Back from a tank and girder fabricator. They weld long and circular seams by hand, and rework too many of them. They want a column and boom welding manipulator on a travel car, for submerged arc with two 2.0 mm wires at 1250 A, 44 V. Five other customers want much the same. Expect 12 a year, each built to order, and looked after by the customer's own fitters.

**Work**
- Six powered axes: travel, lift, reach, two fine adjustments and weave. Travel and reach run at 50 mm/s, lift at 23 mm/s.
- 227 kg on the boom's end, at any reach. That load may sink the end by 5 mm at most.
- Torch from 1.6 to 3.0 m out from the column's axis, and from 0.7 to 2.2 m above the floor.
- Fine adjustment over 130 mm across the seam and 130 mm in height, weave 40 mm.
- Between jobs the column turns through 300 degrees, and the head 80 degrees to each side.
- Loose flux is picked up and used again.

**Place**
- Indoors, two shifts, with flux dust, slag and spatter. The floor is level concrete.
- Car and track fit a strip 2.6 m wide. The first length of track gives 0.7 m of travel, and more may follow.
- With the boom drawn in, nothing reaches more than 2.8 m behind the column's axis. The crane passes at 4.6 m.
- 4.5 t at most, with both wire drums full. The drums are 580 mm across, 480 high and up to 200 kg each.
- Supply: 480 V three-phase from a 125 A IEC 60309 connector. The machine draws 66 kW.

**Safety**
- No single failure in the lift may drop the arm more than 200 mm.
- One stop button, carried at the weld, stops every drive.

We are a general machine builder: machining, fabrication, sheet metal, painting, fitting and wiring in house, with foundries, forges, moulders, gear cutters, grinders and heat treaters within a day's drive.

The designer's answer:

## What 227 kg at three metres asks

The torch tip hangs about 0.33 m ahead of the boom's end face. I give the boom 2,000 mm of stroke, which puts the tip 1.36 to 3.36 m out and the end face at 3.03 m. I estimate the boom with its fittings at 330 kg, centred 1.27 m out at full reach. The 227 kg includes the welding head and its flux, and I take its centre at the end face. The moment on the column is then (227 × 3.03 + 330 × 1.27) × 9.81 = 10.9 kN m. This case sizes the boom, rollers, column and car.

## Keeping it on its wheels

The column turns, so the load can hang over the nearest wheel line, 660 mm from the slewing axis. Tipping: 227 × 2.37 + 330 × 0.61 = 740 kg m. Against it stand about 2,950 kg × 0.66 m = 1,950 kg m, a factor of 2.6. With the wheels only 400 mm from the axis, the factor would be 1.3.

The power source, vacuum unit and wire drums could stand on the car. The 1250 A leads would then cross the slewing bearing. I put them on a deck on the column's back, so that only the mains, one motor cable and one limit-switch cable pass through the ring. A slip ring for 125 A would allow endless turning, which nobody asked for. A slack turn of cable on a pan under the ring gives 350 degrees.

## A boom that stays straight in dust

The boom is a 127 × 228.6 × 12.7 tube in S355, 3,467 long, with a square way welded to its top and bottom. Bending under payload is F L² (L + a) / 3EI = 2,227 × 2,620² × 3,444 / (3 × 206,000 × 7.4e7) = 1.2 mm. The column (305 × 330 × 12.7) adds 1.0 mm at full height. A 102 × 152 × 9.5 boom would bring the sum to 4.8 mm, before ring and rollers give at all.

Profile rails would run well, but their blocks would live in flux dust for 3 m. I use vee rollers on ground ways of 450 HB wear steel. Boom rollers stand 824 apart. At full reach the front one carries 5.46 kN × 2.40 / 0.824 = 16 kN, and at 500 mm spacing it would carry 24. The column's rollers are 597 apart and see 10.9 / 0.597 = 18 kN.

Each roller pin is eccentric by 1.5 mm, and one setting takes up play both ways because of the vee. Its 88.9 mm base is drawn down by one M20 of class 10.9: 171 kN × (12.1 − 1.5) mm = 1.8 kN m before it gapes. The 12.1 is the core radius of the base with its 27 mm hole, and the 1.5 is the bolt's offset. The roller load gives 18 kN × 65 mm = 1.2. With the sideways pull of the offset boom I estimate 1.6, which leaves little margin.

## Lifting, and not falling

A lift screw would need no counterweight, but its nut would carry 7.6 kN in dust and need a second nut as a catch. I use two ANSI 80 chains from the saddle, over a driven and an idler sprocket, to eight steel slabs inside the column. The slabs weigh about 460 kg with their fittings, and keep the chains tight on the sprockets.

- Need: with about 220 kg for the saddle, 777 − 460 = 317 kg, or 3.1 kN, plus friction.
- Drive: 11 kN at a 49 mm pitch radius, 540 N m, from a 0.55 kW worm gearmotor with brake.

The chains pull on a pawl and hold it clear. When they go slack, a spring throws it onto a ladder of blocks at 146 pitch. The pawl's pin then ploughs up a narrow slot in its lugs: 80 kN over 15 mm takes the 1.2 kJ of the fall.

## Reach, travel and the fine axes

A 25 mm screw of 5 mm lead would turn at 600 rpm for 50 mm/s. Over 2.8 m it whips at about 320. So the boom has a module 3 rack and a 20-tooth pinion. The need is about 26 kN of roller load × 0.02 = 0.5 kN plus the drag of the cables, and the drive gives 2.7 kN.

The car rolls on four 152 mm wheels. The two flanged ones guide it and are driven; the plain ones forgive errors of gauge. One motor for both would need a chain between parallel axles 1,320 apart, and its slack would show at the arc. Each driven axle has its own hollow-shaft gearmotor with 1.8 kN at the tread. Rolling needs about 0.8 kN in all.

Three stacked slides carry the torch: two of 150 mm and one of 50. Each has two size 15 profile rails under bellows, and a closed-loop motor on a 12 × 4 ball screw. The vertical one lifts about 30 kg, or 0.3 kN, and has 0.9 kN and a brake. Slewing and head swivel are turned by hand and clamped by screws.

## Current, wire and flux

The torch is a copper tube of 25.4 × 6.35, so 1,250 A / 380 mm² = 3.3 A/mm². Laminate pieces insulate the feeder, the wire straighteners and the flux cone. Three leads of 150 mm² take 417 A each. They climb through cable chains of 140 mm bend radius and never pass a bearing.

The flux hopper has two chambers. Only the upper one is under vacuum; it sifts the flux and drops it between seams through a duckbill valve. The lower one is vented and feeds the cone while the vacuum runs.

## Made for twelve a year

Twelve sets pay for no patterns or dies. Frames are laser-, plasma- or flame-cut plate and sawn tube, welded, so shapes stay flat or straight. On the weldments, facing and grinding are kept for surfaces that must be true after welding: the ring seat and column foot are faced, and the flanks of the ways are ground. Wheels, axles, rollers and pins are turned from 42CrMo4. Slide bodies and tables are milled from 6061. Boxes are folded sheet, and the hopper is welded from flat and bent sheet. Gearmotors, slewing ring, bearings, rack, feeder, power source, vacuum unit and switchgear are bought.

## Putting it together and keeping it going

1. Lay the track. Build the car and set it on the rails.
2. Bolt on ring, column and deck.
3. Lower the counterweight and park it on a bar through its eyes. Lower the saddle, fit the column's head with its drive, and link the chains through the hatch.
4. Slide in the boom, set the rollers, then fit head, boxes and cables.

Slewing brings each outer ring bolt under a notch in the column's foot for retightening. The contact tip comes out once the flux cone and one union nut are off. Link chains, a spare length of lift chain, two loose guards and a stand travel with the machine.

## Check against the brief

- Volume: met; no piece needs tooling of its own.
- Six axes and their speeds: met, at 50, 50 and 23 mm/s.
- 227 kg: not shown yet, with its centre at the boom's end face. The roller pins stand at an estimated 1.6 of 1.8 kN m. Their sideways pull and the scatter of the bolts' preload have to be worked out, and the bases widened if they can gape; then the pins are to be tested.
- Sinking 5 mm: boom and column take 2.2; ring, rollers, saddle, car and track are to be tested.
- Reach: met, 1.36 to 3.36 m. Height: met, 0.55 to 2.44 m. Over wide work both are missed, as leads and hose hang lower than the tip.
- Fine adjustment and weave: met, 150 and 50 mm.
- Turning: met, 350 degrees, and 90 to each side. The loose guards and the stand must be off the car first, as they reach higher than the undersides of the deck's beams.
- Strip: met, 2.32 m. Travel: met, 0.82 m, and more with longer rails.
- Tail: met, 2.53 m. Height under the crane: met, 4.16 m at the top of the vacuum hose.
- Mass: met, 3.75 t with part-used drums and about 4.1 t with full ones.
- Two shifts in dust and spatter: open. The fine slides have bellows, but rollers, ways, rack and lift chains run uncovered; their life has to be worked out and tried in flux.
- Current: the source gives 1,250 A, but how hot the leads get, packed in duct and cable chains, has to be calculated before release.
- Supply: open; 66 kW / (1.73 × 480 V) = 79 A at unity power factor, and 99 A at 0.8. The 16 A breaker for all else would bring that to 115. The 125 A suffice down to a power factor of 0.73, which the source's maker has to confirm.
- Flux recovery: missed. The pick-up nozzle hangs on its hose and has to be placed by hand, so it doesn't follow the seam. The design needs a holder on the height slide's table before it is released, so that the nozzle stays at the seam through both fine adjustments. Its distance behind the arc, its way past the torch and the hose's slack have to be worked out; then the recovery is to be tested.
- Drop of 200 mm: missed for some failures. If both chains go, the fall is 146 + 15 = 161 mm, provided the pawl is quick enough, which is to be tested. If one chain breaks, the other holds, but nothing reports it. If the worm wheel or a shaft key fails, the chains stay tight, the pawl stays clear, and the arm runs down against its counterweight to the dead stop. The pawl's pivot pin carries both the chains and the catch, so if it breaks, nothing holds the arm. Before release, a bought overspeed catch that locks by 0.3 m/s, for 1,000 kg as the 777 are an estimate, must hold the arm in all these cases, straight from the head plate to the saddle plate, and a slack switch on each chain must open the stop circuit. Without its load the arm is only 90 kg heavier than the counterweight and gains just √(2 × 9.81 × 90 / 1,010 × 0.2) = 0.6 m/s in 200 mm, so slow run-down as well as free fall is to be tested against the 200 mm, and the head plate checked for the jerk.
- Stop button: met. It sits on the pendant and drops two contactors in series; the brakes close.

The miss over wide work: behind the torch, the electrode leads hang about 140 mm lower than its tip and the pick-up hose about 215, so both drag on such work and must be watched. Release waits for hangers on boom and head that keep these and the feeder's cable, which sags too, above the tip, up to where the hose drops to its nozzle; the slack for slides and swivel has to be worked out. The model below doesn't yet have the nozzle holder, the overspeed catch, the slack switches or these hangers.

design.py (build123d, millimetres) builds the pieces and their assembly, and ends with product, the parts list, where each made piece names the folder of its shop programs. Its other words: bodies: what moves as one, the first standing still; joins: how the copies of a body hold; joints: a tree, each at 0 in the pose drawn; stops: copies that meet at the end of a range; couples: gears, screws, belts and cables; springs: their two ends; cables: drawn only; order: each copy with the way it comes from, and how far; show: about six seconds of the product at work; slings: cloth or cord fast to two bodies; yearly: how many are made in a year; spec: the ratings, loads, sizes and flows of such a product; drives: what moves each axis; tools: tool points with their payload. Part 1 of 7:

FILE: design.py
"""Column and boom welding manipulator on a travel car: six powered axes, 1250 A, twin wire."""

import math
from functools import cache

from build123d import *


# Sheet and plate
T_BOX, T_HOPPER, T_TRAY, T_LID = 1.52, 1.9, 2.28, 3.04
T5, T6, T10, T13, T16, T19, T25, T38, T100 = 4.76, 6.35, 9.53, 12.7, 15.88, 19.05, 25.4, 38.1, 101.6

# Threads: pitch, clearance hole, counterbore
PITCH = {3: 0.5, 4: 0.7, 5: 0.8, 6: 1, 8: 1.25, 10: 1.5, 12: 1.75, 14: 2, 16: 2, 20: 2.5, 24: 3}
CLEAR = {3: 3.4, 4: 4.5, 5: 5.5, 6: 6.6, 8: 9, 10: 11, 12: 13.5, 14: 16, 16: 17.5, 20: 21}
SINK = {4: 7.5, 5: 9.5, 6: 11, 8: 15, 12: 20, 16: 26}
NOSE = 12  # blunt tips of gussets and margins of plates
DRILL_POINT = 0.5 / math.tan(math.radians(59))
KEY, LIFT_KEY = (8, 7, 50), (12, 8, 110)  # DIN 6885 A: width, height, length
KEY_RISE, KEY_HUB, KEY_PLAY = 3, 3.3, 0.06
GROUND = 25  # 25.4 plate, faced after welding
HEAD_PLAY, TAIL_FIT = 0.02, 0.01  # seats of the ball bearings: H7 for the lift shafts, tight for the ball screws

SLEW = 4
CAR_RANGE = (-480, 340)  # between the buffers of the one length of track that is drawn; a longer track has them further apart
SLEW_RANGE = (-175 - SLEW, 175 - SLEW)
LIFT_RANGE = (-750, 1150)
BOOM_RANGE = (-480, 1520)
SWIVEL_RANGE = (-90, 90)
STROKES = {"X": 150, "Y": 150, "Oscillator": 50}

# Track
SLEEPER_L, SLEEPER_W, SLEEPER_H, SLEEPER_PILOT = 2260, 100, 72, 4.5
RAIL_W, RAIL_H = 38.1, 12.7
RAIL_SCREWS, RAIL_SCREW_PITCH = 6, 400
BUFFER_L, BUFFER_W, BUFFER_H, STRIKER_L, STRIKER_H = 38.1, 101.6, 50.8, 190, 70
CROSS_TIE_W, CROSS_TIE_H, CROSS_TIE_SCREWS, CROSS_TIE_SCREW_Z, FLOOR_ANCHOR = 101.6, 65, 32, 45, 14  # holes for M12 floor anchors
CROSS_TIE_X = (CAR_RANGE[1] - CAR_RANGE[0] + STRIKER_L + BUFFER_L) / 2
TRACK_X = sum(CAR_RANGE) / 2
RAIL_TOP = SLEEPER_H + RAIL_H

# Car
CAR_L, CAR_W, CAR_H, CAR_Z, CAR_Y0 = 2320, 1524, 177.8, 90, -935
CAR_Y1, CAR_TOP = CAR_Y0 + CAR_L, CAR_Z + CAR_H
TRUCK_W, TRUCK_L, TRUCK_WALL_H = 387, CAR_W - 2 * T5, CAR_H - T10
TRUCK_SIDE_T, TRUCK_WEB_Y = T25, 165
CAP_SCREW_Z = (20, 148)
WAIST_W, WAIST_L = 1140, CAR_L - 2 * TRUCK_W
BEAM_W, BEAM_WALL, BEAM_R = 101.6, 9.525, 14
CROSS_Y, CROSS_L = 400, WAIST_W - 2 * BEAM_W
SEAT_L, SEAT_HOLE, PAN_W, PAN_Z = 2 * CROSS_Y - BEAM_W, 400, 700, 106
GUSSET_X, GUSSET_Y, GUSSET_EYE, GUSSET_EYE_AT = 187, 150, 45, (55, 45)
FLOOR_Y0, FLOOR_Y1, TREAD_STEP_Y = -570, 540, 1000
CABLE_HOLE, CAR_CABLE_Z, BAY_CABLE_Y, BAY_CABLE_Z, STRIKER_EYE = 32, 85, 300, 35, (13, 55)
BAY_W, DIAPHRAGM_X, DRIVER_HOLE, SIDE_BEARING_TURN = TRUCK_W - TRUCK_WEB_Y - 2 * T19, 290, 22, -45
INLET_Y, INLET_D, INLET_L, INLET_BOLTS, INLET_FLANGE = 0, 88.9, 110, 104, 130  # flange of IEC 60309, 125 A
WHEEL_X, WHEEL_Y, WHEEL_D, WHEEL_W = 660, 100, 152, 64
WHEEL_FLANGE_D, WHEEL_FLANGE_W, WHEEL_HUB_D, WHEEL_L, WHEEL_BORE = 170, 12, 63, 92, 28
AXLE_D, AXLE_HOLE, AXLE_PLAY, JOURNAL_D, JOURNAL_L = 34.925, 50, 0.02, 25, 40
DRIVE_AXLE_L, IDLER_AXLE_L = 319, 164
AXLE_Z = RAIL_TOP + WHEEL_D / 2 - CAR_Z
AXLE_KEYS, WHEEL_SET_Z = (62, 245), 78
# Flange bearings, one on each side of a wheel
UNITS = {
    "Web": dict(bore=AXLE_D, bolts=130, bolt=14, d=90, ear=31, foot=16, high=34, ring=47, ring_high=44),  # UCFL207-22
    "Side": dict(bore=JOURNAL_D, bolts=117, bolt=10, d=83, ear=24, foot=13, high=30, ring=40, ring_high=40),  # UCFLX05
}
UNIT_SET = 5
SWITCH_W, SWITCH_L, SWITCH_SCREWS, SWITCH_GAP, SWITCH_AHEAD = 40, 118, 60, 4, 35
GAUGE = CAR_L - 2 * WHEEL_Y
CROSS_TIE_L, BUFFER_Y = GAUGE - SLEEPER_W, TRUCK_W - T19 / 2 - WHEEL_Y - GAUGE / 2

# Slewing ring and lock
RING_D, RING_RACE_D, RING_BORE, RING_H, RING_STEP = 670, 561, 450, 40, 5
RING_BOLTS, RING_OUTER_PCD, RING_INNER_PCD, RING_SINK = 24, 620, 500, 17
FOOT_D, FOOT_HOLE = 620, 110
FOOT_NOTCH_D, FOOT_NOTCH_ANGLES, NIPPLES = 28, (-45, 60), 4
FOOT_Z = CAR_TOP + RING_H + RING_STEP
LOCK_R, LOCK_ANGLE, LOCK_D, LOCK_H, LOCK_Z, LOCK_THREAD = 360, 13, 44.45, 140, 282, 45
LOCK_EAR_W, SLEW_STOP, SLEW_STOP_R, WELD_ROOM = 90, (63.5, 19.05, 26), 371, 4

# Column
COLUMN_X, COLUMN_Y, COLUMN_WALL, COLUMN_R, COLUMN_H = 304.8, 330.2, 12.7, 25.4, 3200
COLUMN_Z = FOOT_Z + GROUND
COLUMN_TOP, FACE = COLUMN_Z + COLUMN_H, COLUMN_X / 2
PAD_W, PAD_T, PAD_PROUD = 76.2, 12.7, 6.35
WAY = 25.4
WAY_BEVEL = 8  # two flanks at 45 degrees
WAY_X, WAY_Y = FACE + PAD_PROUD - WAY / 2, COLUMN_Y / 2 + PAD_T + WAY
RUNG_W, RUNG_H, RUNG_T, RUNG_PITCH, RUNGS, RUNG_Z = 63.5, 76, 19.05, 146, 16, 910
STOP_BAR, STOP_Y, LOWER_STOP_L, UPPER_STOP_L, UPPER_STOP_SCREWS = 38.1, -65, 346, 80, 40
COLUMN_PORT_D, COLUMN_PORT_Z = 70, 470
PORT_BORES = {"mains": (35, 10, -4), "motor": (12, -20, -4), "limits": (8, -13, 15)}  # cable, y and z in the port
HATCH_D, HATCH_COVER_D, HATCH_SCREWS, PARKING_HOLE = 92, 140, 84, 26
WORK_CLAMP_AT, WORK_CLAMP = (198, 10), (56, 120, 40)

# Column head and lift drive
HEAD_X0, HEAD_X1, HEAD_W, HEAD_R = -178, 305, 410, 20
HEAD_TOP = COLUMN_TOP + T19
CHAIN_X, CHAIN_Y, CHAIN_PITCH, SPROCKET_TEETH = 234, 32, 25.4, 12  # ANSI 80
SPROCKET_R = CHAIN_PITCH / 2 / math.sin(math.pi / SPROCKET_TEETH)
SPROCKET_TIP, SPROCKET_W, SPROCKET_HUB_D = 55, 14.6, 68
SHAFT_H, SHAFT_D, SHAFT_END = 48, 40, 335
DRIVE_X, IDLER_X = CHAIN_X - SPROCKET_R, SPROCKET_R
SHAFT_Z, CHEEK_X = HEAD_TOP + SHAFT_H, CHAIN_X / 2
CHEEK_Y, CHEEK_L, CHEEK_T, CHEEK_H, CHEEK_FOOT, CHEEK_SCREWS = 62, 310, T19, 2 * SHAFT_H, 25, 276
HEAD_BEARING, CHEEK_LIP_D, CHEEK_HUMP = (40, 68, 15), 60, 236  # 6008
SHAFT_SEAT, SHAFT_KEY = CHEEK_Y + HEAD_BEARING[2] + 2, SHAFT_END - 60
WINDOW_L, WINDOW_W = 280, 104
MOUNT_W = 70
SLAB_X, SLAB_Y, SLABS, WEIGHT_Z, WEIGHT_PLAY, SEAM_RELIEF, TIE_ROD_L = 254, 279, 8, 1740, 1.5, (30, 4), 950
WEIGHT_CAP, WEIGHT_EYE_X, WEIGHT_EYE = (220, 120, T19), 80, (30, 54, 28)  # DIN 580 M12: bore, ring, height of the eye
LANDING_Y, LANDING_D, LANDING_TOP, BUMPER = 98, 50.8, 530, (80, 50, 25)  # the bumper's diameter, height and stud
WEIGHT_TOP = WEIGHT_Z + SLABS * T100 + 2 * T13
ANCHOR_D, ANCHOR_L, ANCHOR_GRIP, JAM_NUT = 28, 70, 30, 8
ANCHOR_Z = WEIGHT_Z - 25 + TIE_ROD_L - ANCHOR_GRIP
PARKING_Z = WEIGHT_TOP + WEIGHT_CAP[2] + WEIGHT_EYE[2] - LIFT_RANGE[0]

# Worm gearmotors: output axis on z, flange on z = 0, motor along x
GEARMOTORS = {
    "Car": dict(x=(-62, 70), y=(-88, 62), z=(0, 105), motor=(-30, 63, 116, 270), terminals=(-90, 28), sleeve=50, bush=(0, -68)),
    "Lift": dict(x=(-80, 80), y=(-80, 120), z=(0, 125), motor=(75, 66, 132, 260), terminals=(0, 47), sleeve=60, bush=(60, 95)),
    "Boom": dict(x=(-55, 105), y=(-80, 30), z=(26, 149), motor=(-25, 91, 128, 340), terminals=(0, 67), bolts=((-45, 45), (-97, 47))),
}
WORM_WHEEL, WORM_WHEEL_W = {"Car": 84, "Lift": 110, "Boom": 52}, 30
TERMINAL_BOX = (0.58, 0.88)  # its ends, as parts of the motor's length
OUTPUT_COVER_D, BOOM_FLANGE_T, BOOM_SHAFT_D, BOOM_SHAFT_L = 100, 12, 25, 68
BOOM_KEY_Z = KEY[2] / 2 + 4 - BOOM_SHAFT_L
# The hollow-shaft gearmotors ride on their shafts; one rubber bush takes the torque of each, and lets it follow its shaft
TORQUE_BUSH_D, TORQUE_SLEEVE_D, TORQUE_GAP, TORQUE_THREAD = 40, 25, 3, 30

# Saddle
SADDLE_W, SADDLE_H, SADDLE_Z0, STANDOFF = 920, 747, 1413, 65
SADDLE_BACK = WAY_X + STANDOFF
SADDLE_FRONT, SADDLE_Z1 = SADDLE_BACK + T25, SADDLE_Z0 + SADDLE_H
RIB_W, RIB_T = 38.1, 12.7
ROLLER_D, ROLLER_FLANGE_D, ROLLER_W, ROLLER_ROOT_D, ROLLER_LIP_D = 76, 96, 40, 72, 48  # ROLLER_D: at the crown of the way
ROLLER_BEARING, ROLLER_INSET_RING, ROLLER_FIT = (30, 55, 34), 0.5, 0.03  # NNF 5006, whose outer ring is the narrower
ROLLER_WASHER = (21, 37, 4)  # EN 14399-6, hardened
ROLLER_LIP = (ROLLER_W - ROLLER_BEARING[2]) / 2 + ROLLER_INSET_RING
ROLLER_INSET, BOOM_ROLLER_Y = 75, 412
PIN_D, PIN_NECK_D, PIN_PILOT_D, PIN_PILOT_L, PIN_THROW, TOMMY_D = 88.9, 37, 27, 2.5, 1.5, 7
LUG_Z, LUG_H, LUG_T = 1577, 50, 34.925
PINION_Y, MODULE, PINION_TEETH, BACKLASH = -335, 3, 20, 0.25
PRESSURE = math.radians(20)
PINION_W, PINION_HUB_D, PINION_HUB_L, PINION_HOLE = 24, 44, 16, 72
SHROUD_W, SHROUD_BELOW, SHROUD_ABOVE, SHROUD_GAP, SHROUD_SCREWS = 116, 52, 22, 76, 96
PAWL_X, PAWL_Z, PAWL_BOSS, PAWL_DROP, PAWL_LEG, PAWL_TOE, PAWL_TOE_H = 192, 2190, 18, 155, 22, 35, 30
PAWL_PIN_D, PAWL_PIN_HEAD, PAWL_PIN_PLAY, PAWL_GAP, PAWL_LUG_H = 16, (22, 4), 0.06, 20, 100
CRUSH_SLOT, CRUSH_WEB, PAWL_LUG_TOP = (13, 40), 2, 70
CLIP_GROOVE, CLIP_D, CLIP_T = 12, 23, 1.3  # DIN 6799
CHAIN_END_D, CHAIN_END_W, CHAIN_END_L = 30, 44, 40
SPRING_D, SPRING_WIRE, SPRING_L, SPRING_FREE, SPRING_COILS, SPRING_Z = 18, 1.5, 17, 41, 6, 2075
SADDLE_BOX, SADDLE_BOX_Y = (65, 136, 110), -305

# Boom
BOOM_W, BOOM_H, BOOM_WALL, BOOM_R, BOOM_L, BOOM_Y0, BOOM_Z = 127, 228.6, 12.7, 15.875, 3467, -1986, 1774
BOOM_WAY_X, BOOM_WAY_INSET = SADDLE_FRONT + STANDOFF, 19.05
BOOM_IN = BOOM_WAY_X - BOOM_WAY_INSET
BOOM_X, BOOM_OUT, BOOM_TOP = BOOM_IN + BOOM_W / 2, BOOM_IN + BOOM_W, BOOM_Z + BOOM_H / 2
END_W, END_H, END_R, END_OVAL, END_BOLTS, END_DRAIN_Y = 133, 229, 12, (66, 130), (96, 196), -82
NOSE_Y = BOOM_Y0 + BOOM_L + T19
RACK_BAR, RACK_TEETH, RACK_TOP, RACK_LEAD, RACK_SCREWS, RACK_SCREW_PITCH, RACK_SINK = 25.4, 289, 1830, 164, 10, 280, 6.5
RACK_HOLE = 7  # ISO 273 coarse, so that the rack is set parallel to the ways
RACK_PITCH = math.pi * MODULE
RACK_L, PINION_Z = RACK_TEETH * RACK_PITCH, RACK_TOP - RACK_BAR + MODULE - MODULE * PINION_TEETH / 2
DOG_L, DOG_W, DOG_T, DOG_SCREWS, DOG_Z = 64, 25.4, 19.05, 36, 1848
BOOM_EYES, BOOM_EYE_D, BOOM_EYE_Z = (-1360, -920), 19, 1860
BOOM_STOP_Y = 428
BOOM_PORT_D, BOOM_PORT_Y, BOOM_PORT_Z = 50, -116, 1752

# Cable chains, tray, bracket and duct
SQUARE, SQUARE_WALL, SQUARE_R = 50.8, 6.35, 8
LINK_W, LINK_H, LINK_SIDE, LINK_BAR, LINK_BAR_W, LINK_PITCH, LINK_R, LINK_SCREWS = 95, 50, 8, 5, 20, 67, 140, 60
BRIDGE_X0, BRIDGE_X1, BRIDGE_Z = -110, 630, 2096
BRIDGE_Y = SADDLE_W / 2 + T6 + SQUARE / 2
BRIDGE_TOP = BRIDGE_Z + SQUARE / 2
BRIDGE_FOOT, BRIDGE_FOOT_Z, BRIDGE_BOLTS = (63.5, 160), 2080, 120
SHELF_L = 156
TRAY_X, TRAY_W, TRAY_H, TRAY_Y0, TRAY_Y1, TRAY_CHAINS = 523, 220, 54, -1850, -277, 110
END_BRACKET_L, END_BRACKET_BASE, END_BRACKET_CHEEK, END_BRACKET_PLAY, END_BRACKET_SCREWS = 60, 4, 3, 0.5, 40
TRAY_Z = BRIDGE_TOP - 2 * LINK_R - END_BRACKET_PLAY - END_BRACKET_BASE - T_TRAY
BRACKET_YS, BRACKET_L, BRACKET_H, BRACKET_BOLT_Z = (-407, -915, -1423, -1820), 175, 168, (1700, 1750)
BOOM_CHAIN_Y, BOOM_CHAIN_RUNS = -740, (1110, 450)
LIFT_CHAIN_X, LIFT_CHAIN_Z, LIFT_CHAIN_RUNS = 52, 1517, (604, 783)
LIFT_CHAIN_Y = BRIDGE_Y + SQUARE / 2 + LINK_H / 2 - LINK_R
DUCT_X, DUCT_W, DUCT_D, DUCT_LIP, DUCT_Z, DUCT_L, DUCT_EYE = -26, 137, 66, 20, 825, 1425, 18
CHAIN_BAR_X, CHAIN_BAR_W, CHAIN_SPACER_X, CHAIN_SPACER_D, CHAIN_SPACER_WALL = (-130, 100), 44.45, (-110, LIFT_CHAIN_X), 19.05, 4.4
CHAIN_BAR_Y = LIFT_CHAIN_Y - LINK_R - LINK_H / 2 - END_BRACKET_PLAY - END_BRACKET_BASE - T10
CHAIN_BAR_Z = LIFT_CHAIN_Z + LIFT_CHAIN_RUNS[1] - LINK_H / 2

# Post and wire guides
POST_X, POST_Y, POST_TOP, POST_ARM_L, BRACE_RUN = 368, 1045, 2617, 485, 240
POST_FOOT, POST_BOLTS, POST_GUSSET = (84, 140), (40, 104), (40, 115)
POST_Z, BRACE_L = BOOM_TOP + T10, BRACE_RUN * math.sqrt(2)
GUIDE_Z, GUIDE_X, GUIDE_SIZE, GUIDE_SCREWS = (-63, 115), 88, (130, 50), 110
GUIDE_PAD, PAD_WASHER = (152.4, 240, T19), (6.4, 18, 1.6)  # ISO 7093

# Head swivel
SWIVEL_Y, SWIVEL_D, SWIVEL_H, SWIVEL_WEB_H = 1590, 76.2, 120, 127
BUSH_D, BUSH_L, BUSH_FLANGE_D, BUSH_FLANGE_T = 25, 30, 36, 4
SPINDLE_D, SPINDLE_PLAY, SPINDLE_HEAD_D, SPINDLE_HEAD_T, SPINDLE_SCREWS = 20, 0.05, 50, 8, 36
YOKE_R, YOKE_REACH, YOKE_W, YOKE_PLAY, SLOT_R, SLOT_W, WINDOW_PLAY = 68, 72, 140, 0.6, 52, 12.5, 0.4
YOKE_GAP = SWIVEL_H / 2 + BUSH_FLANGE_T

# Slides: travel along x, back on z = 0
SLIDE_W, SLIDE_T, SLIDE_FLOOR, SLIDE_END, SLIDE_POCKET, SLIDE_CORNER, SLIDE_STACK = 139.7, 62, 12, 19, 124, 9, 72
TABLE_L, TABLE_W, TABLE_CHAMFER, KEEL_W, KEEL_Z, TABLE_BOLTS, TABLE_SINK = 76, 120, 10, 40, 15, 32, 20
GUIDE_Y, GUIDE_RAIL, GUIDE_BLOCK, GUIDE_BOLTS, GUIDE_PITCH, GUIDE_THREAD, GUIDE_SINK = 41, 15, (61, 34, 28), 26, 60, 8, 6  # size 15 profile rail, tapped M5 from below
TABLE_Z = SLIDE_FLOOR + GUIDE_BLOCK[2]
SCREW_D, SCREW_LEAD, SCREW_Z, NUT_D, NUT_L, NUT_NOTCH, ROTOR_D = 12, 4, 32, 24, 40, 2.5, 28
OVERTRAVEL, SENSOR_AT, SENSOR_L, SENSOR_BACK, SENSOR_PITCH = 5, (44, 50), 45, 1, 1  # M12 x 1
BELLOWS_H, BELLOWS_FOLDS, BELLOWS_T = 9, {"X": 12, "Oscillator": 8}, 0.5
NEMA_W, NEMA_BOLTS, NEMA_PILOT, NEMA_FLANGE = 56.4, 47.14, 38.1, 5  # NEMA 23
MOTOR_L = {"X": 105, "Y": 150, "Oscillator": 105}
TAIL_BEARING, TAIL_SEAT, TAIL_HOLE = (8, 22, 7), 12, 18  # 608

# Feeder and torch
INSULATOR_W, INSULATOR_T, INSULATOR_SINK, FEEDER_BOLTS, FEEDER_FOOT = 114.3, T19, 5, 92, 8
WIRE_Y, WIRE_D, WIRE_GAP, FEED_ROLL_D, FEEDER_TOP, TORCH_SOCKET = 65, 2, 5.5, 44, 110, (-80, -50)
CONDUIT_D, CONDUIT_GAP, CONDUIT_SOCKET, LINER_D, LINER_BORE, LINER_PLAY, LINER_Z = 8, 10, 12, 4.4, 2.4, 0.1, -20
FEEDER_THROAT = 10.2  # holds both liners under the feed roll
TORCH_D, TORCH_WALL, TORCH_NECK, TORCH_BEND, TORCH_R, TORCH_L = 25.4, 6.35, 90, 22, 76, 290
TIP_L, TIP_D, TIP_NOSE_D, TIP_FLANGE, TIP_SOCKET, TIP_HOLES = 45, 15.875, 11, (21, 6), 27, 2.2
HOLDER_D, HOLDER_L, HOLDER_NECK, HOLDER_WALL, HOLDER_THREAD, HOLDER_RELIEF = 31.75, 39, 15, 20, (24, 1.5, 12), 21.6
UNION_ACROSS, UNION_L, UNION_LIP, UNION_BORE = 30, 20.5, 3.5, 16.2  # DIN 3870
TIP_DOWEL, TIP_DOWEL_Y, TIP_DOWEL_RISE = (3, 18), 7, 3
CONE_D, CONE_BORE, CONE_MOUTH_D, CONE_WALL, CONE_L, CONE_KNEE = 88, 78, 36, 2, 62, 30
CONE_ROOF, CONE_SPIGOT, CONE_INLET, CONE_INLET_R = 24, 10, 20, 27.5
JAW_W, JAW_X, JAW_SLIT, JAW_Z, PINCH_X, LUG_X, LUG_PALM, LUG_REACH, LUG_D = 38.1, (-33, 86), 6.35, 34, -23, (30, 68), (34, 5), 64, 23.5

# Flux hopper, from the inside corner at its floor
HOPPER_AT, HOPPER_W, HOPPER_OUTLET, FUNNEL_H, HOPPER_H = (195, 2025, 2000), 280, 110, 450, 760
ARM, ARM_WALL, ARM_R, ARM_Y0, ARM_Z, UPRIGHT_TOP = 38.1, 3.2, 4.8, 1595, 1972, 2310
ARM_X, UPRIGHT_Y, UPRIGHT_L = HOPPER_AT[0] + ARM / 2, HOPPER_AT[1] - T_HOPPER - ARM / 2, UPRIGHT_TOP - ARM_Z - ARM / 2
HOPPER_BOLT_Z, HOPPER_BAR = (50, 135, 220), (25.4, 9.525, 210)
HOPPER_VENT_D, HOPPER_VENT_Z, SEPARATOR_INLET_Z = 14, 430, 245
SEPARATOR_Z = FUNNEL_H + T_LID
CHUTE_FLAT, CHUTE_H, CHUTE_GAP, SCREEN_SLOT, SCREEN_PITCH = 90, 190, 2, (120, 5), 10
DUMP_D, DUMP_WALL, DUMP_L, DUMP_NECK = 63.5, 3, 80, 20
LATCH_X, LATCH_W, LATCH_BELOW, LATCH_ABOVE = (60, 220), 26, 50, 22
BACK_SCREW_X, BACK_SCREW_Z, FUNNEL_SCREWS, FUNNEL_SCREWS_AT = 90, (125, 240, 355), (100, 75), (75, -375)
SPOUT_D, SPOUT_TAIL_D, SPOUT_L, SPOUT_THREAD, SPOUT_WALL = 76, 36, 70, 20, 4
VALVE_KNEE, VALVE_TAIL_ANGLE, VALVE_TAIL_L = 52, 45, 25
STUB_D, STUB_WALL, STUB_L, HOSE_D, CRUSH_D, CRUSH_WALL = 31.75, 1.6, 45, 34, 12.7, 1.6
PICK_UP_AT, PICK_UP_RISE, PICK_UP_D, PICK_UP_L, PICK_UP_CUFF = (1995, 1121), 22, 32, 265, 90

# Deck
DECK_TOP, DECK_BEAM_W, DECK_BEAM_H, DECK_WALL, DECK_R = 497, 76.2, 114.3, 6.35, 9.5
DECK_Z = DECK_TOP - T6 - DECK_BEAM_H
DECK_BEAM_Y, DECK_BEAM_L, DECK_PLATE_H, DECK_GUSSET = 127, 1214, 414, (125, 280)
DECK_BOLT_Y, DECK_BOLT_Z, DECK_BOLT_SINK = 55, (410, 540, 660, 760), 1.5
OUTRIGGER_X, OUTRIGGER_L, STUB_BEAM_L = (-400, -850, -1195), 978, 235
PLATFORM_X0, PLATFORM_X1, PLATFORM_Y0, PLATFORM_Y1, PLATFORM_H, PLATFORM_BEND = -1253, 14, -1161, -464, 121, 8
DECK_FLOOR = ((-1420, PLATFORM_Y1), (-300, PLATFORM_Y1), (-300, 410), (-935, 410), (-935, 235), (-1420, 235))
SOURCE_AT, SOURCE_W, SOURCE_L, SOURCE_H, SOURCE_FRONT, SOURCE_BOLTS, SKID_H = (-618, -9), 565, 862, 600, 70, (596, 600), 38
VACUUM_AT, VACUUM_W, VACUUM_L, VACUUM_H, VACUUM_BOLTS = (-1190, -115), 445, 620, 630, (340, 650)
VACUUM_PIPE = (-30, 262)
CANISTER_X, CANISTER_D, CANISTER_H, CANISTER_LID = -38, 352, 365, 68
DRUMS, HOOD_TURNS = ((-185, -731), (-955, -818)), (-42, -72)
DRUM_D, DRUM_H, DRUM_WALL, DRUM_RIM_D, DRUM_RIM_H = 556, 480, 5, 580, 26
HOOD_H, HOOD_KNEE, HOOD_TOP_D, HOOD_WALL, HOOD_WINDOW = 275, (168, 52), 56, 3, (140, 50, 165)
COIL_D, COIL_BORE, COIL_H = 530, 400, 90
STATION_AT, STATION_SIZE = (-420, -100), (190, 80, 125)

# Boxes: width, height, depth; heights of the DIN rails; cable entries as (wall, along it, depth, cable)
BOXES = {
    "Transformer": ((220, 172, 146), (0,), {"primary": ("-y", 30, 45, 8), "secondary": ("-y", 30, 75, 8)}),
    "Drive": ((254, 490, 150), (130, -110), {
        "primary": ("+y", 70, 45, 8), "secondary": ("+y", 70, 75, 8), "lift": ("+y", -70, 66, 12),
        "feed": ("-y", 107, 35, 12), "remote": ("-y", 107, 75, 8), "vacuum": ("-y", 107, 113, 16), "car": ("-y", -107, 35, 12), "boom": ("-y", -107, 73, 12), "head": ("-y", -107, 113, 16),
        "supply": ("-y", 62, 60, 8), "coils": ("-y", 14, 60, 8), "commands": ("-y", -45, 60, 8)}),
    "Control": ((203, 295, 150), (60,), {
        "supply": ("+y", 62, 60, 8), "coils": ("+y", 14, 60, 8), "commands": ("+y", -45, 60, 8), "pendant": ("-y", 60, 110, 12), "car": ("-y", -60, 45, 8), "saddle": ("-y", -60, 90, 12)}),
    "Disconnect": ((254, 280, 104), (20,), {"feed": ("+y", 80, 50, 12), "mains": ("-y", 10, 50, 35), "source": ("-y", -68, 50, 35)}),
    "Head": ((340, 295, 146), (10,), {
        "supply": ("-x", -110, 70, 16), "sense": ("-x", -110, 115, 8),
        "X": ("+x", -120, 35, 8), "Y": ("+x", -120, 75, 8), "Oscillator": ("+x", -120, 115, 8), "feeder": ("+x", -85, 50, 12), "valve": ("+x", -85, 100, 8)}),
    "Guide": ((200, 340, 126), (), {f"{end} {k + 1}": (side, v, GUIDE_X, d) for end, side, d in (("out", "+x", CONDUIT_D), ("in", "-x", 12)) for k, v in enumerate(GUIDE_Z)}),
}
COLUMN_BOXES = {"Transformer": (-40, 2453), "Drive": (0, 1965), "Control": (0, 1508), "Disconnect": (0, 1065)}
HEAD_BOX_AT, GUIDE_BOX_AT = (455, 1738), (645, 2610)
LID_D, LID_PLAY, LID_GASKET, LID_SCREW_Z, PILOT_HOLE, LID_HOLE = 18, 0.5, 2, 10.5, 3.2, 4.6
FOAM_T, FOAM_W, HANDLE_HOLE, HANDLE_AT, MAIN_SWITCH_X = 3, 10, 22.5, (55, 50), 25
EARTH_AT = {"Disconnect": (90, -105), "Head": (-145, 105), "Transformer": (-90, -66), "Drive": (0, -10), "Control": (-80, -10)}
LID_STUD, LID_STUD_INSET, LID_NUT = (6, 12), 30, 5.2
EARTH_WASHER, EARTH_LUG_T, EARTH_BARREL = (8.4, 15, 0.8), 1.5, (14, 10, 14)  # DIN 6798 A; the barrel's reach, diameter and height
# Glands: the cable that each seals and grips, its hole, its hexagon and its length
GLANDS = {"Small gland": (8, 16.3, 19, 24), "Medium gland": (12, 20.3, 24, 26), "Large gland": (16, 25.3, 30, 28), "Mains gland": (35, 50.5, 56, 45)}
MAINS_THREAD, GLAND_NUT = (50, 1.5, 12), (60, 7)
GLAND_PLAY = 0.2
DIN_W, DIN_H, DIN_INSET, DIN_BARB = 35, 7.5, 15, 0.6  # EN 60715 top-hat rail
LID_SCREW_Y, CLAMP_L, CLAMP_W, CLAMP_T = 170, 70, 24, 2
VENT_AT, VENT_SIZE, VENT_D, VENT_WALL, BLANK_AT, BLANK_D = (-128, 68), (205, 108, 20), 76, 2, (80, 75), 22
# Switchgear: width, height, depth; then box, rail and place along it of each copy
MODULES = {
    "Inverter": ((68, 128, 118), (("Drive", 0, -70), ("Drive", 0, 0), ("Drive", 0, 70))),
    "Contactor": ((45, 77, 86), (("Drive", 1, 17), ("Drive", 1, -30))),
    "Breaker": ((54, 85, 70), (("Drive", 1, 70),)),
    "Terminal strip": ((50, 52, 42), (("Drive", 1, -82),)),
    "Transformer": ((150, 100, 105), (("Transformer", 0, 0),)),
    "Control supply": ((63, 110, 105), (("Control", 0, 54),)),
    "Safety relay": ((22.5, 99, 114), (("Control", 0, 9),)),
    "Controller": ((80, 100, 90), (("Control", 0, -45),)),
    "Main switch": ((105, 130, 80), (("Disconnect", 0, MAIN_SWITCH_X),)),
    "Head supply": ((70, 125, 115), (("Head", 0, -118),)),
    "Weld controller": ((60, 118, 100), (("Head", 0, -49),)),
    "Slide driver": ((36, 118, 80), (("Head", 0, 3), ("Head", 0, 42), ("Head", 0, 81))),
    "Feed driver": ((50, 118, 100), (("Head", 0, 128),)),
}
BOARD_W, BOARD_H, BOARD_T, BOARD_SCREWS, BOARD_Y, BOARD_POST = 180, 90, 1.6, (170, 80), -75, (4.2, 8)
# Terminal blocks of the board: x of the first pole, edge, poles
LIMITS = [f"{axis}_{end}" for axis in ("CAR", "LIFT", "BOOM") for end in ("LOW", "HIGH")]
BOARD_PLUGS = {"SUPPLY": (70, 1, 2), "PERMITS": (-20, 1, 7), **{name: (-70 + 26 * k, -1, 3) for k, name in enumerate(LIMITS)}}
PLUG_Y, PLUG_PITCH, PLUG_H = 38, 5.08, 10

# Transport chains, a spare chain, two loose guards and a stand
TIE_WIRE, TIE_PITCH, TIE_W, TIE_LINKS, HOOK_REACH, HOOK_THROAT, TIE_Y = 7, 32, 28, 40, 35, 58, -110
LONG_CHAIN_AT, LONG_LINKS, EYE_D = (185, 165), 97, 44
SPARE_X, SPARE_LINKS = 10, 38
GUARD_L, GUARD_W, GUARD_H, GUARD_LEG, GUARD_STEP_L, GUARD_STEP = 900, 170, 110, 55, 130, 35
GUARD_HALF = (GUARD_L - GUARD_STEP_L) / 2 - 2 * T_TRAY
GUARD_AT, CARRIED_OFF = ((-170, 630), (-130, 930)), 2400
STAND_X, STAND_Y, STAND_W, STAND_H, STAND_L, STAND_BAR_L = -280, 790, 276, 290, 480, 1100


# ---------------------------------------------------------------- places

X, Y, Z = Vector(1, 0, 0), Vector(0, 1, 0), Vector(0, 0, 1)
BOTH = (-1, 1)
FLIP = Rot(180, 0, 0)
HERE = [Pos(0, 0, 0)]
ON_FLOOR = (Align.CENTER, Align.CENTER, Align.MIN)


def facing(at, z, x=None):
    """A place at a point, with its z axis and, if it matters, its x axis."""
    return Location(Plane(origin=at, z_dir=z, x_dir=x if x is not None else Y if abs(z.X) > 0.9 else X))


def corners(w, h, z=0):
    return [Pos(i * w / 2, j * h / 2, z) for i in BOTH for j in BOTH]


def row(count, pitch):
    return [(k - (count - 1) / 2) * pitch for k in range(count)]


def bolt_circle(pcd, z):
    return [Rot(0, 0, k * 360 / RING_BOLTS) * Pos(pcd / 2, 0, z) for k in range(RING_BOLTS)]


def flange_bolts(z):
    xs, ys = GEARMOTORS["Boom"]["bolts"]
    return [Pos(x, y, z) for x in xs for y in ys]


def torque_eye(axis):
    """Where the torque bush bears on a gearmotor; the left one is the mirror image of the car's other."""
    x, y = GEARMOTORS[axis.removeprefix("Left ").title()]["bush"]
    return Pos(x, -y if axis == "Left car" else y)


def slide_travel(axis):
    """From wall to wall; the sensors end the stroke short of both."""
    return STROKES[axis] + 2 * OVERTRAVEL


def slide_length(axis):
    return slide_travel(axis) + TABLE_L + 2 * SLIDE_END


def rail_length(axis):
    return slide_travel(axis) + TABLE_L - 6


def guide_screws(axis):
    return row(round(rail_length(axis) / GUIDE_PITCH), GUIDE_PITCH)


def sensor_places(axis):
    """One sensor in each end wall of a slide, on the outside and facing out."""
    return [facing((s * slide_length(axis) / 2, *SENSOR_AT), X * s) for s in BOTH]


def entry_places(box):
    """The cable entries of a box, each on the outside of its wall and facing out."""
    (w, h, _), _, entries = BOXES[box]
    walls = {"+x": (X * w / 2, Y), "-x": (-X * w / 2, Y), "+y": (Y * h / 2, X), "-y": (-Y * h / 2, X)}
    return [facing(walls[wall][0] + walls[wall][1] * along + Z * deep, walls[wall][0].normalized()) for wall, along, deep, _ in entries.values()]


def entry_glands(box):
    return [next(name for name, size in GLANDS.items() if size[0] == entry[3]) for entry in BOXES[box][2].values()]


def lid_screws(w, h, d):
    """The screws through the skirt of a lid, from the back of its box."""
    heights = (-LID_SCREW_Y, LID_SCREW_Y) if h > 400 else (0,)
    return [facing((s * (w / 2 + LID_PLAY + T_BOX), y, d + LID_GASKET + T_BOX - LID_SCREW_Z), X * s) for s in BOTH for y in heights]


CAR = Rot(0, 0, -SLEW)
TRUCKS = [CAR * Pos(0, CAR_Y0, CAR_Z), CAR * Pos(0, CAR_Y1, CAR_Z) * Rot(0, 0, 180)]
TRACKS = [CAR * Pos(TRACK_X, CAR_Y0 + WHEEL_Y, 0), CAR * Pos(TRACK_X, CAR_Y1 - WHEEL_Y, 0) * Rot(0, 0, 180)]
AXLES = [truck * facing((s * WHEEL_X, 0, AXLE_Z), Y, X * s) for truck in TRUCKS for s in (1, -1)]
WHEELS = [axle * Pos(0, 0, WHEEL_Y - WHEEL_W / 2) for axle in AXLES]
UNIT_AT = {unit: [axle * Pos(0, 0, y) for axle in AXLES] for unit, y in (("Web", TRUCK_WEB_Y + T19), ("Side", TRUCK_SIDE_T))}
HOUSING_AT = UNIT_AT | {"Side": [at * Rot(0, 0, SIDE_BEARING_TURN * (-1) ** k) for k, at in enumerate(UNIT_AT["Side"])]}
CAR_DRIVES = {axis: TRUCKS[0] * facing((s * WHEEL_X, TRUCK_W - T19 - TORQUE_GAP, AXLE_Z), -Y, -X * s) for axis, s in (("Car", 1), ("Left car", -1))}
CROSS_TIES = [CAR * Pos(TRACK_X + s * CROSS_TIE_X, CAR_Y0 + CAR_L / 2, 0) for s in BOTH]
STRIKER = TRUCKS[0] * facing((0, TRUCK_W, -STRIKER_H), -Y)
CAPS = [truck * facing((s * TRUCK_L / 2, TRUCK_W / 2, 0), X * s, Y * s) for truck in TRUCKS for s in (1, -1)]
RADIAL = facing((0, 0, 0), X, Z)
LOCK = Rot(0, 0, LOCK_ANGLE) * Pos(LOCK_R, 0, 0)
LIFT_SHAFTS = [facing((x, 0, SHAFT_Z), Y, Z) for x in (DRIVE_X, IDLER_X)]
LIFT_DRIVE = facing((DRIVE_X, HEAD_W / 2 + TORQUE_GAP, SHAFT_Z), Y, -X)
HOLLOW_DRIVES = CAR_DRIVES | {"Lift": LIFT_DRIVE}
TORQUE_BUSHES = [at * torque_eye(axis) * FLIP for axis, at in HOLLOW_DRIVES.items()]
HATCH = facing((-FACE, 0, PARKING_Z + (HATCH_D - PARKING_HOLE) / 2), -X)
BOOM_DRIVE = facing((SADDLE_BACK, PINION_Y, PINION_Z), -X, Z)
ROLLERS = [facing((SADDLE_BACK, s * (WAY_Y + ROLLER_D / 2), z), -X, Z) for z in (SADDLE_Z0 + ROLLER_INSET, SADDLE_Z1 - ROLLER_INSET) for s in BOTH]
ROLLERS += [facing((SADDLE_FRONT, s * BOOM_ROLLER_Y, BOOM_Z + u * (BOOM_H / 2 + WAY + ROLLER_D / 2)), X) for u in BOTH for s in BOTH]
ROLLER_BOLTS = [at * Pos(PIN_THROW, 0, 0) for at in ROLLERS]
SHROUD = facing((SADDLE_FRONT, PINION_Y, PINION_Z), X)
ROLLER_END = STANDOFF + ROLLER_BEARING[2] / 2
PIVOT_GRIP, CHAIN_GRIP = PAWL_GAP + 2 * T13 + 0.4, 2 * CHAIN_Y + CHAIN_END_W + 0.4
PAWL_PINS = [facing((PAWL_X, -PIVOT_GRIP / 2, PAWL_Z), Y, Z), facing((CHAIN_X, -CHAIN_GRIP / 2, PAWL_Z), Y, Z)]
SWITCHES = [TRUCKS[0] * facing((s * ((STRIKER_L - SWITCH_L) / 2 - SWITCH_GAP), TRUCK_W - T19 * (s > 0), SWITCH_W / 2 + 5 - STRIKER_H), -Y * s, X * s) for s in BOTH]
SWITCHES += [facing((SADDLE_BACK, STOP_Y - (STOP_BAR + SWITCH_L) / 2 - SWITCH_GAP, LUG_Z + LUG_H / 2 + s * (LUG_H / 2 + SWITCH_AHEAD)), -X, Y) for s in BOTH]
SWITCHES += [facing((SADDLE_FRONT, s * (SADDLE_W - SWITCH_W - 36) / 2, PINION_Z + 18 - SWITCH_L / 2), X, Z) for s in BOTH]
RACK_Y0 = PINION_Y - RACK_LEAD * RACK_PITCH
RACK = facing((BOOM_IN, RACK_Y0, RACK_TOP), -X, Y)
DOGS = [facing((BOOM_IN, BOOM_STOP_Y + s * (STOP_BAR + DOG_L) / 2 - end, DOG_Z), -X, Y) for s, end in zip(BOTH, BOOM_RANGE[::-1])]
BOOM_CHAINS = [facing((TRAY_X + s * TRAY_CHAINS / 2, BOOM_CHAIN_Y, BRIDGE_TOP + LINK_H / 2 - LINK_R), X, Y) for s in BOTH]
LIFT_CHAINS = [facing((s * LIFT_CHAIN_X, LIFT_CHAIN_Y, LIFT_CHAIN_Z), -X, Z) for s in BOTH]
END_BRACKETS = [at * facing((runs[1] - LINK_H / 2, -LINK_R - LINK_H / 2 - END_BRACKET_PLAY - END_BRACKET_BASE, 0), Y)
                for chains, runs in ((BOOM_CHAINS, BOOM_CHAIN_RUNS), (LIFT_CHAINS, LIFT_CHAIN_RUNS)) for at in chains]
END_BRACKET_HOLES = [at * Pos(0, y, END_BRACKET_BASE) for at in END_BRACKETS for y in row(2, END_BRACKET_SCREWS)]
DUCT = facing((DUCT_X, COLUMN_Y / 2, DUCT_Z), Z, X)
POST_ARM_Z = POST_TOP - SQUARE / 2
SWIVEL = Pos(BOOM_X, SWIVEL_Y, BOOM_Z)
STACK_Y = SWIVEL_Y + YOKE_REACH + T13
SLIDES = {axis: facing((BOOM_X, STACK_Y + k * SLIDE_STACK, BOOM_Z), Y, way) for k, (axis, way) in enumerate((("X", -X), ("Y", Z), ("Oscillator", -X)))}
MOTORS = {axis: at * facing((slide_length(axis) / 2, 0, SCREW_Z), X, Y) for axis, at in SLIDES.items()}
INSULATOR = facing((BOOM_X, STACK_Y + 3 * SLIDE_STACK, BOOM_Z), Y)
FEEDER_Y = STACK_Y + 3 * SLIDE_STACK + INSULATOR_T
FEEDER = Pos(BOOM_X, FEEDER_Y, BOOM_Z)
FEED_ROLL_X = -(FEED_ROLL_D + WIRE_D) / 2 - 0.2
TORCH = FEEDER * facing((0, WIRE_Y, TORCH_SOCKET[1]), -Z, -Y)
TORCH_END = TORCH * Pos(TORCH_R, 0, TORCH_NECK) * Rot(0, TORCH_BEND, 0) * Pos(-TORCH_R, 0, TORCH_L)
JAW = TORCH * Pos(0, 0, JAW_Z) * Rot(0, 0, -90)
LUGS = [JAW * facing((x, s * JAW_W / 2, JAW_W / 2), Y * s, Z) for x, s in ((LUG_X[0], -1), (LUG_X[0], 1), (LUG_X[1], 1))]
CONE_TOP = TORCH_END * Pos(0, 0, -HOLDER_L) * Rot(0, 0, 180)
CONE = CONE_TOP * Pos(0, 0, CONE_ROOF - CONE_SPIGOT)
WIRES = [Pos(x, 0) for x in row(2, WIRE_GAP)]
HOPPER = Pos(*HOPPER_AT)
FUNNEL_ANGLE = math.atan2(HOPPER_W - HOPPER_OUTLET, FUNNEL_H)
SPOUT = HOPPER * Pos(HOPPER_OUTLET / 2, HOPPER_OUTLET / 2, -T_LID) * FLIP
VALVE_TAIL = Pos(0, 0, VALVE_KNEE) * Rot(0, VALVE_TAIL_ANGLE, 0) * Pos(0, 0, VALVE_TAIL_L)
HOPPER_LID_W = HOPPER_W + 2 * T_HOPPER
HOPPER_LID = HOPPER * Pos(HOPPER_W / 2, HOPPER_W / 2, 0)
SEPARATOR = HOPPER_LID * Pos(0, 0, SEPARATOR_Z)
FUNNEL_PLATES = [HOPPER * facing((HOPPER_W, 0, FUNNEL_H), X) * Rot(math.degrees(FUNNEL_ANGLE), 0, 0),
                 HOPPER * facing((0, HOPPER_W, FUNNEL_H), -Y) * Rot(-math.degrees(FUNNEL_ANGLE), 0, 0) * Pos(0, 0, -T_HOPPER)]
STUBS = [HOPPER_LID * Pos(0, 0, HOPPER_H + LID_GASKET + T_BOX), SEPARATOR * facing((-HOPPER_LID_W / 2, 0, SEPARATOR_INLET_Z), -X)]
HOPPER_BOLTS = [HOPPER * facing((ARM / 2, -T_HOPPER - ARM, z), -Y) for z in HOPPER_BOLT_Z]
PICK_UP = Pos(ARM_X, *PICK_UP_AT) * Rot(PICK_UP_RISE - 90, 0, 0)
REAR = -FACE - T19
SOURCE, VACUUM = Pos(*SOURCE_AT, DECK_TOP), Pos(*VACUUM_AT, DECK_TOP)
UNIT_FEET = [unit * at for unit, bolts in ((SOURCE, SOURCE_BOLTS), (VACUUM, VACUUM_BOLTS)) for at in corners(*bolts)]
STATION = Pos(*STATION_AT, DECK_TOP + SKID_H + SOURCE_H)
BOX_AT = {box: facing((-FACE, y, z), -X, -Y) for box, (y, z) in COLUMN_BOXES.items()}
BOX_AT["Head"] = facing((BOOM_OUT, *HEAD_BOX_AT), X, Y)
BOX_AT["Guide"] = facing((POST_X + SQUARE / 2, *GUIDE_BOX_AT), X, Y)
DIN_RAILS = {box: [BOX_AT[box] * Pos(0, y, T_BOX) for y in rails] for box, (_, rails, _) in BOXES.items() if rails}
GUIDES = [BOX_AT["Guide"] * Pos(0, y, T_BOX + GUIDE_PAD[2]) for y in GUIDE_Z]
PAD_WASHERS = [BOX_AT["Guide"] * Pos(x, POST_ARM_Z - GUIDE_BOX_AT[1], T_BOX + GUIDE_PAD[2]) for x in row(2, 120)]
EARTHS = [BOX_AT[box] * Pos(*at, T_BOX) for box, at in EARTH_AT.items()] + [CAR * facing((BEAM_W - WAIST_W / 2, INLET_Y + 100, CAR_Z + CAR_H / 2), X, -Y)]
LIDS = {box: at * Pos(0, 0, BOXES[box][0][2] + LID_GASKET + T_BOX) * FLIP for box, at in BOX_AT.items()} | {"Hopper": STUBS[0] * FLIP}
LID_STUDS = [LIDS[box] * Pos(x, math.copysign(BOXES[box][0][1] / 2 - LID_STUD_INSET, -y), 0) for box, (x, y) in EARTH_AT.items()]
GLAND_AT = [(gland, box, BOX_AT[box] * at) for box in BOXES for gland, at in zip(entry_glands(box), entry_places(box))]
HANDLE = BOX_AT["Disconnect"] * facing((BOXES["Disconnect"][0][0] / 2, *HANDLE_AT), X)

BOARD = BOX_AT["Control"] * Pos(0, BOARD_Y, BOARD_POST[1])
BOARD_HOLES = [Pos(x, y) for x in row(3, BOARD_SCREWS[0] / 2) for y in row(2, BOARD_SCREWS[1])]
TREAD_TOP = CAR_TOP + T10
STAND = CAR * Pos(STAND_X, STAND_Y, TREAD_TOP + ARM / 2)
GUARDS = [CAR * facing((x, y, TREAD_TOP + k * ARM), X) for k, (x, y) in enumerate(GUARD_AT)]


def din_length(box):
    return BOXES[box][0][0] - 2 * DIN_INSET


def key_place(key, d, z):
    """A key in its seat, on the +x side of a shaft along z."""
    return Pos(d / 2 + KEY_RISE - key[1], 0, z) * RADIAL


# Where each copy of each piece stands
AT = {
    "Sleeper": TRACKS,
    "Rail": [at * Pos(0, 0, SLEEPER_H) for at in TRACKS],
    "Rail screw": [at * Pos(x, 0, RAIL_TOP) for at in TRACKS for x in row(RAIL_SCREWS, RAIL_SCREW_PITCH)],
    "Cross tie": CROSS_TIES,
    "Cross tie screw": [at * facing((x, s * (CROSS_TIE_L / 2 - T10), CROSS_TIE_SCREW_Z), -Y * s) for at in CROSS_TIES for s in BOTH for x in row(3, CROSS_TIE_SCREWS)],
    "Buffer": [at * Pos(0, BUFFER_Y, T10) for at in CROSS_TIES],
    "Truck side": [at * facing((0, TRUCK_SIDE_T, 0), -Y) for at in TRUCKS],
    "Truck web": [at * facing((0, TRUCK_WEB_Y + T19, 0), -Y) for at in TRUCKS],
    "Truck back": [at * facing((0, TRUCK_W, 0), -Y) for at in TRUCKS],
    "Truck top": [at * Pos(0, TRUCK_W / 2, TRUCK_WALL_H) for at in TRUCKS],
    "Truck floor": [at * Pos(0, TRUCK_W - T19 - BAY_W / 2, 0) for at in TRUCKS],
    "Diaphragm": [at * facing((s * DIAPHRAGM_X - T13 / 2, TRUCK_SIDE_T, 0), X) for at in TRUCKS for s in BOTH],
    "Bay rib": [at * facing((s * DIAPHRAGM_X - T13 / 2, 0, 0), X) for at in TRUCKS for s in BOTH],
    "Striker": [STRIKER],
    "Truck cap": CAPS,
    "Cap screw": [at * Pos(s * (TRUCK_W - T19) / 2, z, T5) for at in CAPS for s in BOTH for z in CAP_SCREW_Z],
    **{name: [CAR * facing((s * (WAIST_W - BEAM_W) / 2, CAR_Y0 + TRUCK_W, CAR_Z + CAR_H / 2), Y)] for name, s in (("Inlet beam", -1), ("Side beam", 1))},
    "Cross beam": [CAR * facing((-CROSS_L / 2, s * CROSS_Y, CAR_Z + CAR_H / 2), X) for s in BOTH],
    "Ring seat": [CAR * Pos(0, 0, CAR_TOP - GROUND)],
    "Cable pan": [CAR * Pos(0, 0, PAN_Z)],
    "Corner gusset": [at * facing((s * WAIST_W / 2, TRUCK_W, z + T10 * (s < 0)), Z * s, X * s) for z in (0, CAR_H - T10) for at in TRUCKS for s in BOTH],
    "Floor plate": [CAR * Pos(0, 0, CAR_TOP)],
    "Tread plate": [CAR * Pos(0, FLOOR_Y1, CAR_TOP)],
    "Slew stop": [CAR * Rot(0, 0, LOCK_ANGLE + 180) * Pos(SLEW_STOP_R, 0, CAR_TOP)],
    "Flanged wheel": WHEELS[:2],
    "Plain wheel": WHEELS[2:],
    "Drive axle": WHEELS[:2],
    "Idler axle": WHEELS[2:],
    "Axle key": [at * key_place(KEY, WHEEL_BORE, AXLE_KEYS[0]) for at in WHEELS] + [at * key_place(KEY, AXLE_D, AXLE_KEYS[1]) for at in WHEELS[:2]],
    "Wheel set screw": [at * Pos(WHEEL_BORE / 2 + KEY_RISE + 12, 0, WHEEL_SET_Z) * RADIAL for at in WHEELS],
    **{f"{unit} bearing ring": places for unit, places in UNIT_AT.items()},
    **{f"{unit} bearing": places for unit, places in HOUSING_AT.items()},
    **{f"{unit} bearing bolt": [at * Pos(x, 0, size["foot"]) for at in HOUSING_AT[unit] for x in row(2, size["bolts"])] for unit, size in UNITS.items()},
    "Bearing set screw": [at * Pos(size["bore"] / 2 + 8, 0, size["ring_high"] - UNIT_SET) * RADIAL for unit, size in UNITS.items() for at in UNIT_AT[unit]],
    **{f"{axis} gearmotor": [at] for axis, at in CAR_DRIVES.items()},
    **{f"{axis} output": [at * Rot(0, 0, 180)] for axis, at in CAR_DRIVES.items()},
    "Torque bush": TORQUE_BUSHES,
    "Torque bolt": [at * Pos(0, 0, T19 + 2 * TORQUE_GAP) for at in TORQUE_BUSHES],
    "Limit switch": SWITCHES,
    "Switch screw": [at * Pos(x - 18, 0, SWITCH_W - 6) for at in SWITCHES for x in row(2, SWITCH_SCREWS)],
    "Mains inlet": [CAR * facing((-WAIST_W / 2, INLET_Y, CAR_Z + CAR_H / 2), -X)],
    "Inlet screw": [CAR * facing((-WAIST_W / 2, INLET_Y, CAR_Z + CAR_H / 2), -X) * at for at in corners(INLET_BOLTS, INLET_BOLTS, 8)],
    "Outer race": [CAR * Pos(0, 0, CAR_TOP)],
    "Outer race bolt": [CAR * at for at in bolt_circle(RING_OUTER_PCD, CAR_TOP + RING_H - RING_SINK)],
    "Inner race": [Pos(0, 0, CAR_TOP + RING_STEP)],
    "Inner race bolt": bolt_circle(RING_INNER_PCD, COLUMN_Z),
    "Column foot": [Pos(0, 0, FOOT_Z)],
    "Lock post": [LOCK * Pos(0, 0, LOCK_Z)],
    "Lock screw": [LOCK * Pos(0, 0, CAR_TOP + T6 + 150)],
    "Column": [Pos(0, 0, COLUMN_Z)],
    "Way pad": [Pos(FACE + PAD_PROUD - PAD_W / 2, s * (COLUMN_Y + PAD_T) / 2, COLUMN_Z) for s in BOTH],
    "Column way": [facing((WAY_X, s * (WAY_Y - WAY), COLUMN_Z), Y * s, Z) for s in BOTH],
    "Landing post": [Pos(0, s * LANDING_Y, COLUMN_Z) for s in BOTH],
    "Bumper": [Pos(0, s * LANDING_Y, LANDING_TOP) for s in BOTH],
    "Hatch cover": [HATCH],
    "Hatch screw": [HATCH * at for at in corners(HATCH_SCREWS, HATCH_SCREWS, T_LID)],
    "Ladder block": [Pos(FACE + RUNG_T / 2, 0, RUNG_Z + k * RUNG_PITCH) for k in range(RUNGS)],
    "Lower stop": [Pos(FACE + STOP_BAR / 2, STOP_Y, LUG_Z + LIFT_RANGE[0] - LOWER_STOP_L)],
    "Upper stop": [Pos(FACE + STOP_BAR / 2, STOP_Y, LUG_Z + LUG_H + LIFT_RANGE[1])],
    "Upper stop screw": [facing((FACE + STOP_BAR, STOP_Y, LUG_Z + LUG_H + LIFT_RANGE[1] + UPPER_STOP_L / 2 + z), X) for z in row(2, UPPER_STOP_SCREWS)],
    "Head plate": [Pos(0, 0, COLUMN_TOP)],
    "Head screw": [Pos(x, s * (COLUMN_Y - COLUMN_WALL) / 2, HEAD_TOP) for x in (-100, 0, 100) for s in BOTH] + [Pos(COLUMN_WALL / 2 - FACE, s * 70, HEAD_TOP) for s in BOTH],
    "Motor mount": [facing((DRIVE_X - GEARMOTORS["Lift"]["bush"][0], HEAD_W / 2, HEAD_TOP), -Y)],
    "Cheek": [facing((CHEEK_X, s * (CHEEK_Y + CHEEK_T), HEAD_TOP), -Y * s, X * s) for s in BOTH],
    "Cheek screw": [Pos(CHEEK_X + x, s * (CHEEK_Y + CHEEK_T / 2), HEAD_TOP + CHEEK_FOOT) for s in BOTH for x in row(2, CHEEK_SCREWS)],
    "Head bearing": [at * Pos(0, 0, z) for at in LIFT_SHAFTS for z in (-CHEEK_Y - HEAD_BEARING[2], CHEEK_Y)],
    "Drive shaft": LIFT_SHAFTS[:1],
    "Idler shaft": LIFT_SHAFTS[1:],
    "Twin sprocket": LIFT_SHAFTS,
    "Shaft key": [at * key_place(LIFT_KEY, SHAFT_D, z) for at, z in ((LIFT_SHAFTS[0], 0), (LIFT_SHAFTS[1], 0), (LIFT_SHAFTS[0], SHAFT_KEY))],
    "Lift gearmotor": [LIFT_DRIVE],
    "Lift output": [LIFT_DRIVE * Rot(0, 0, 90)],
    "Weight slab": [Pos(0, 0, WEIGHT_Z + T13 * (k > 0) + k * T100) for k in range(SLABS)],
    "Weight guide": [Pos(0, 0, z) for z in (WEIGHT_Z + T100, WEIGHT_TOP - T13)],
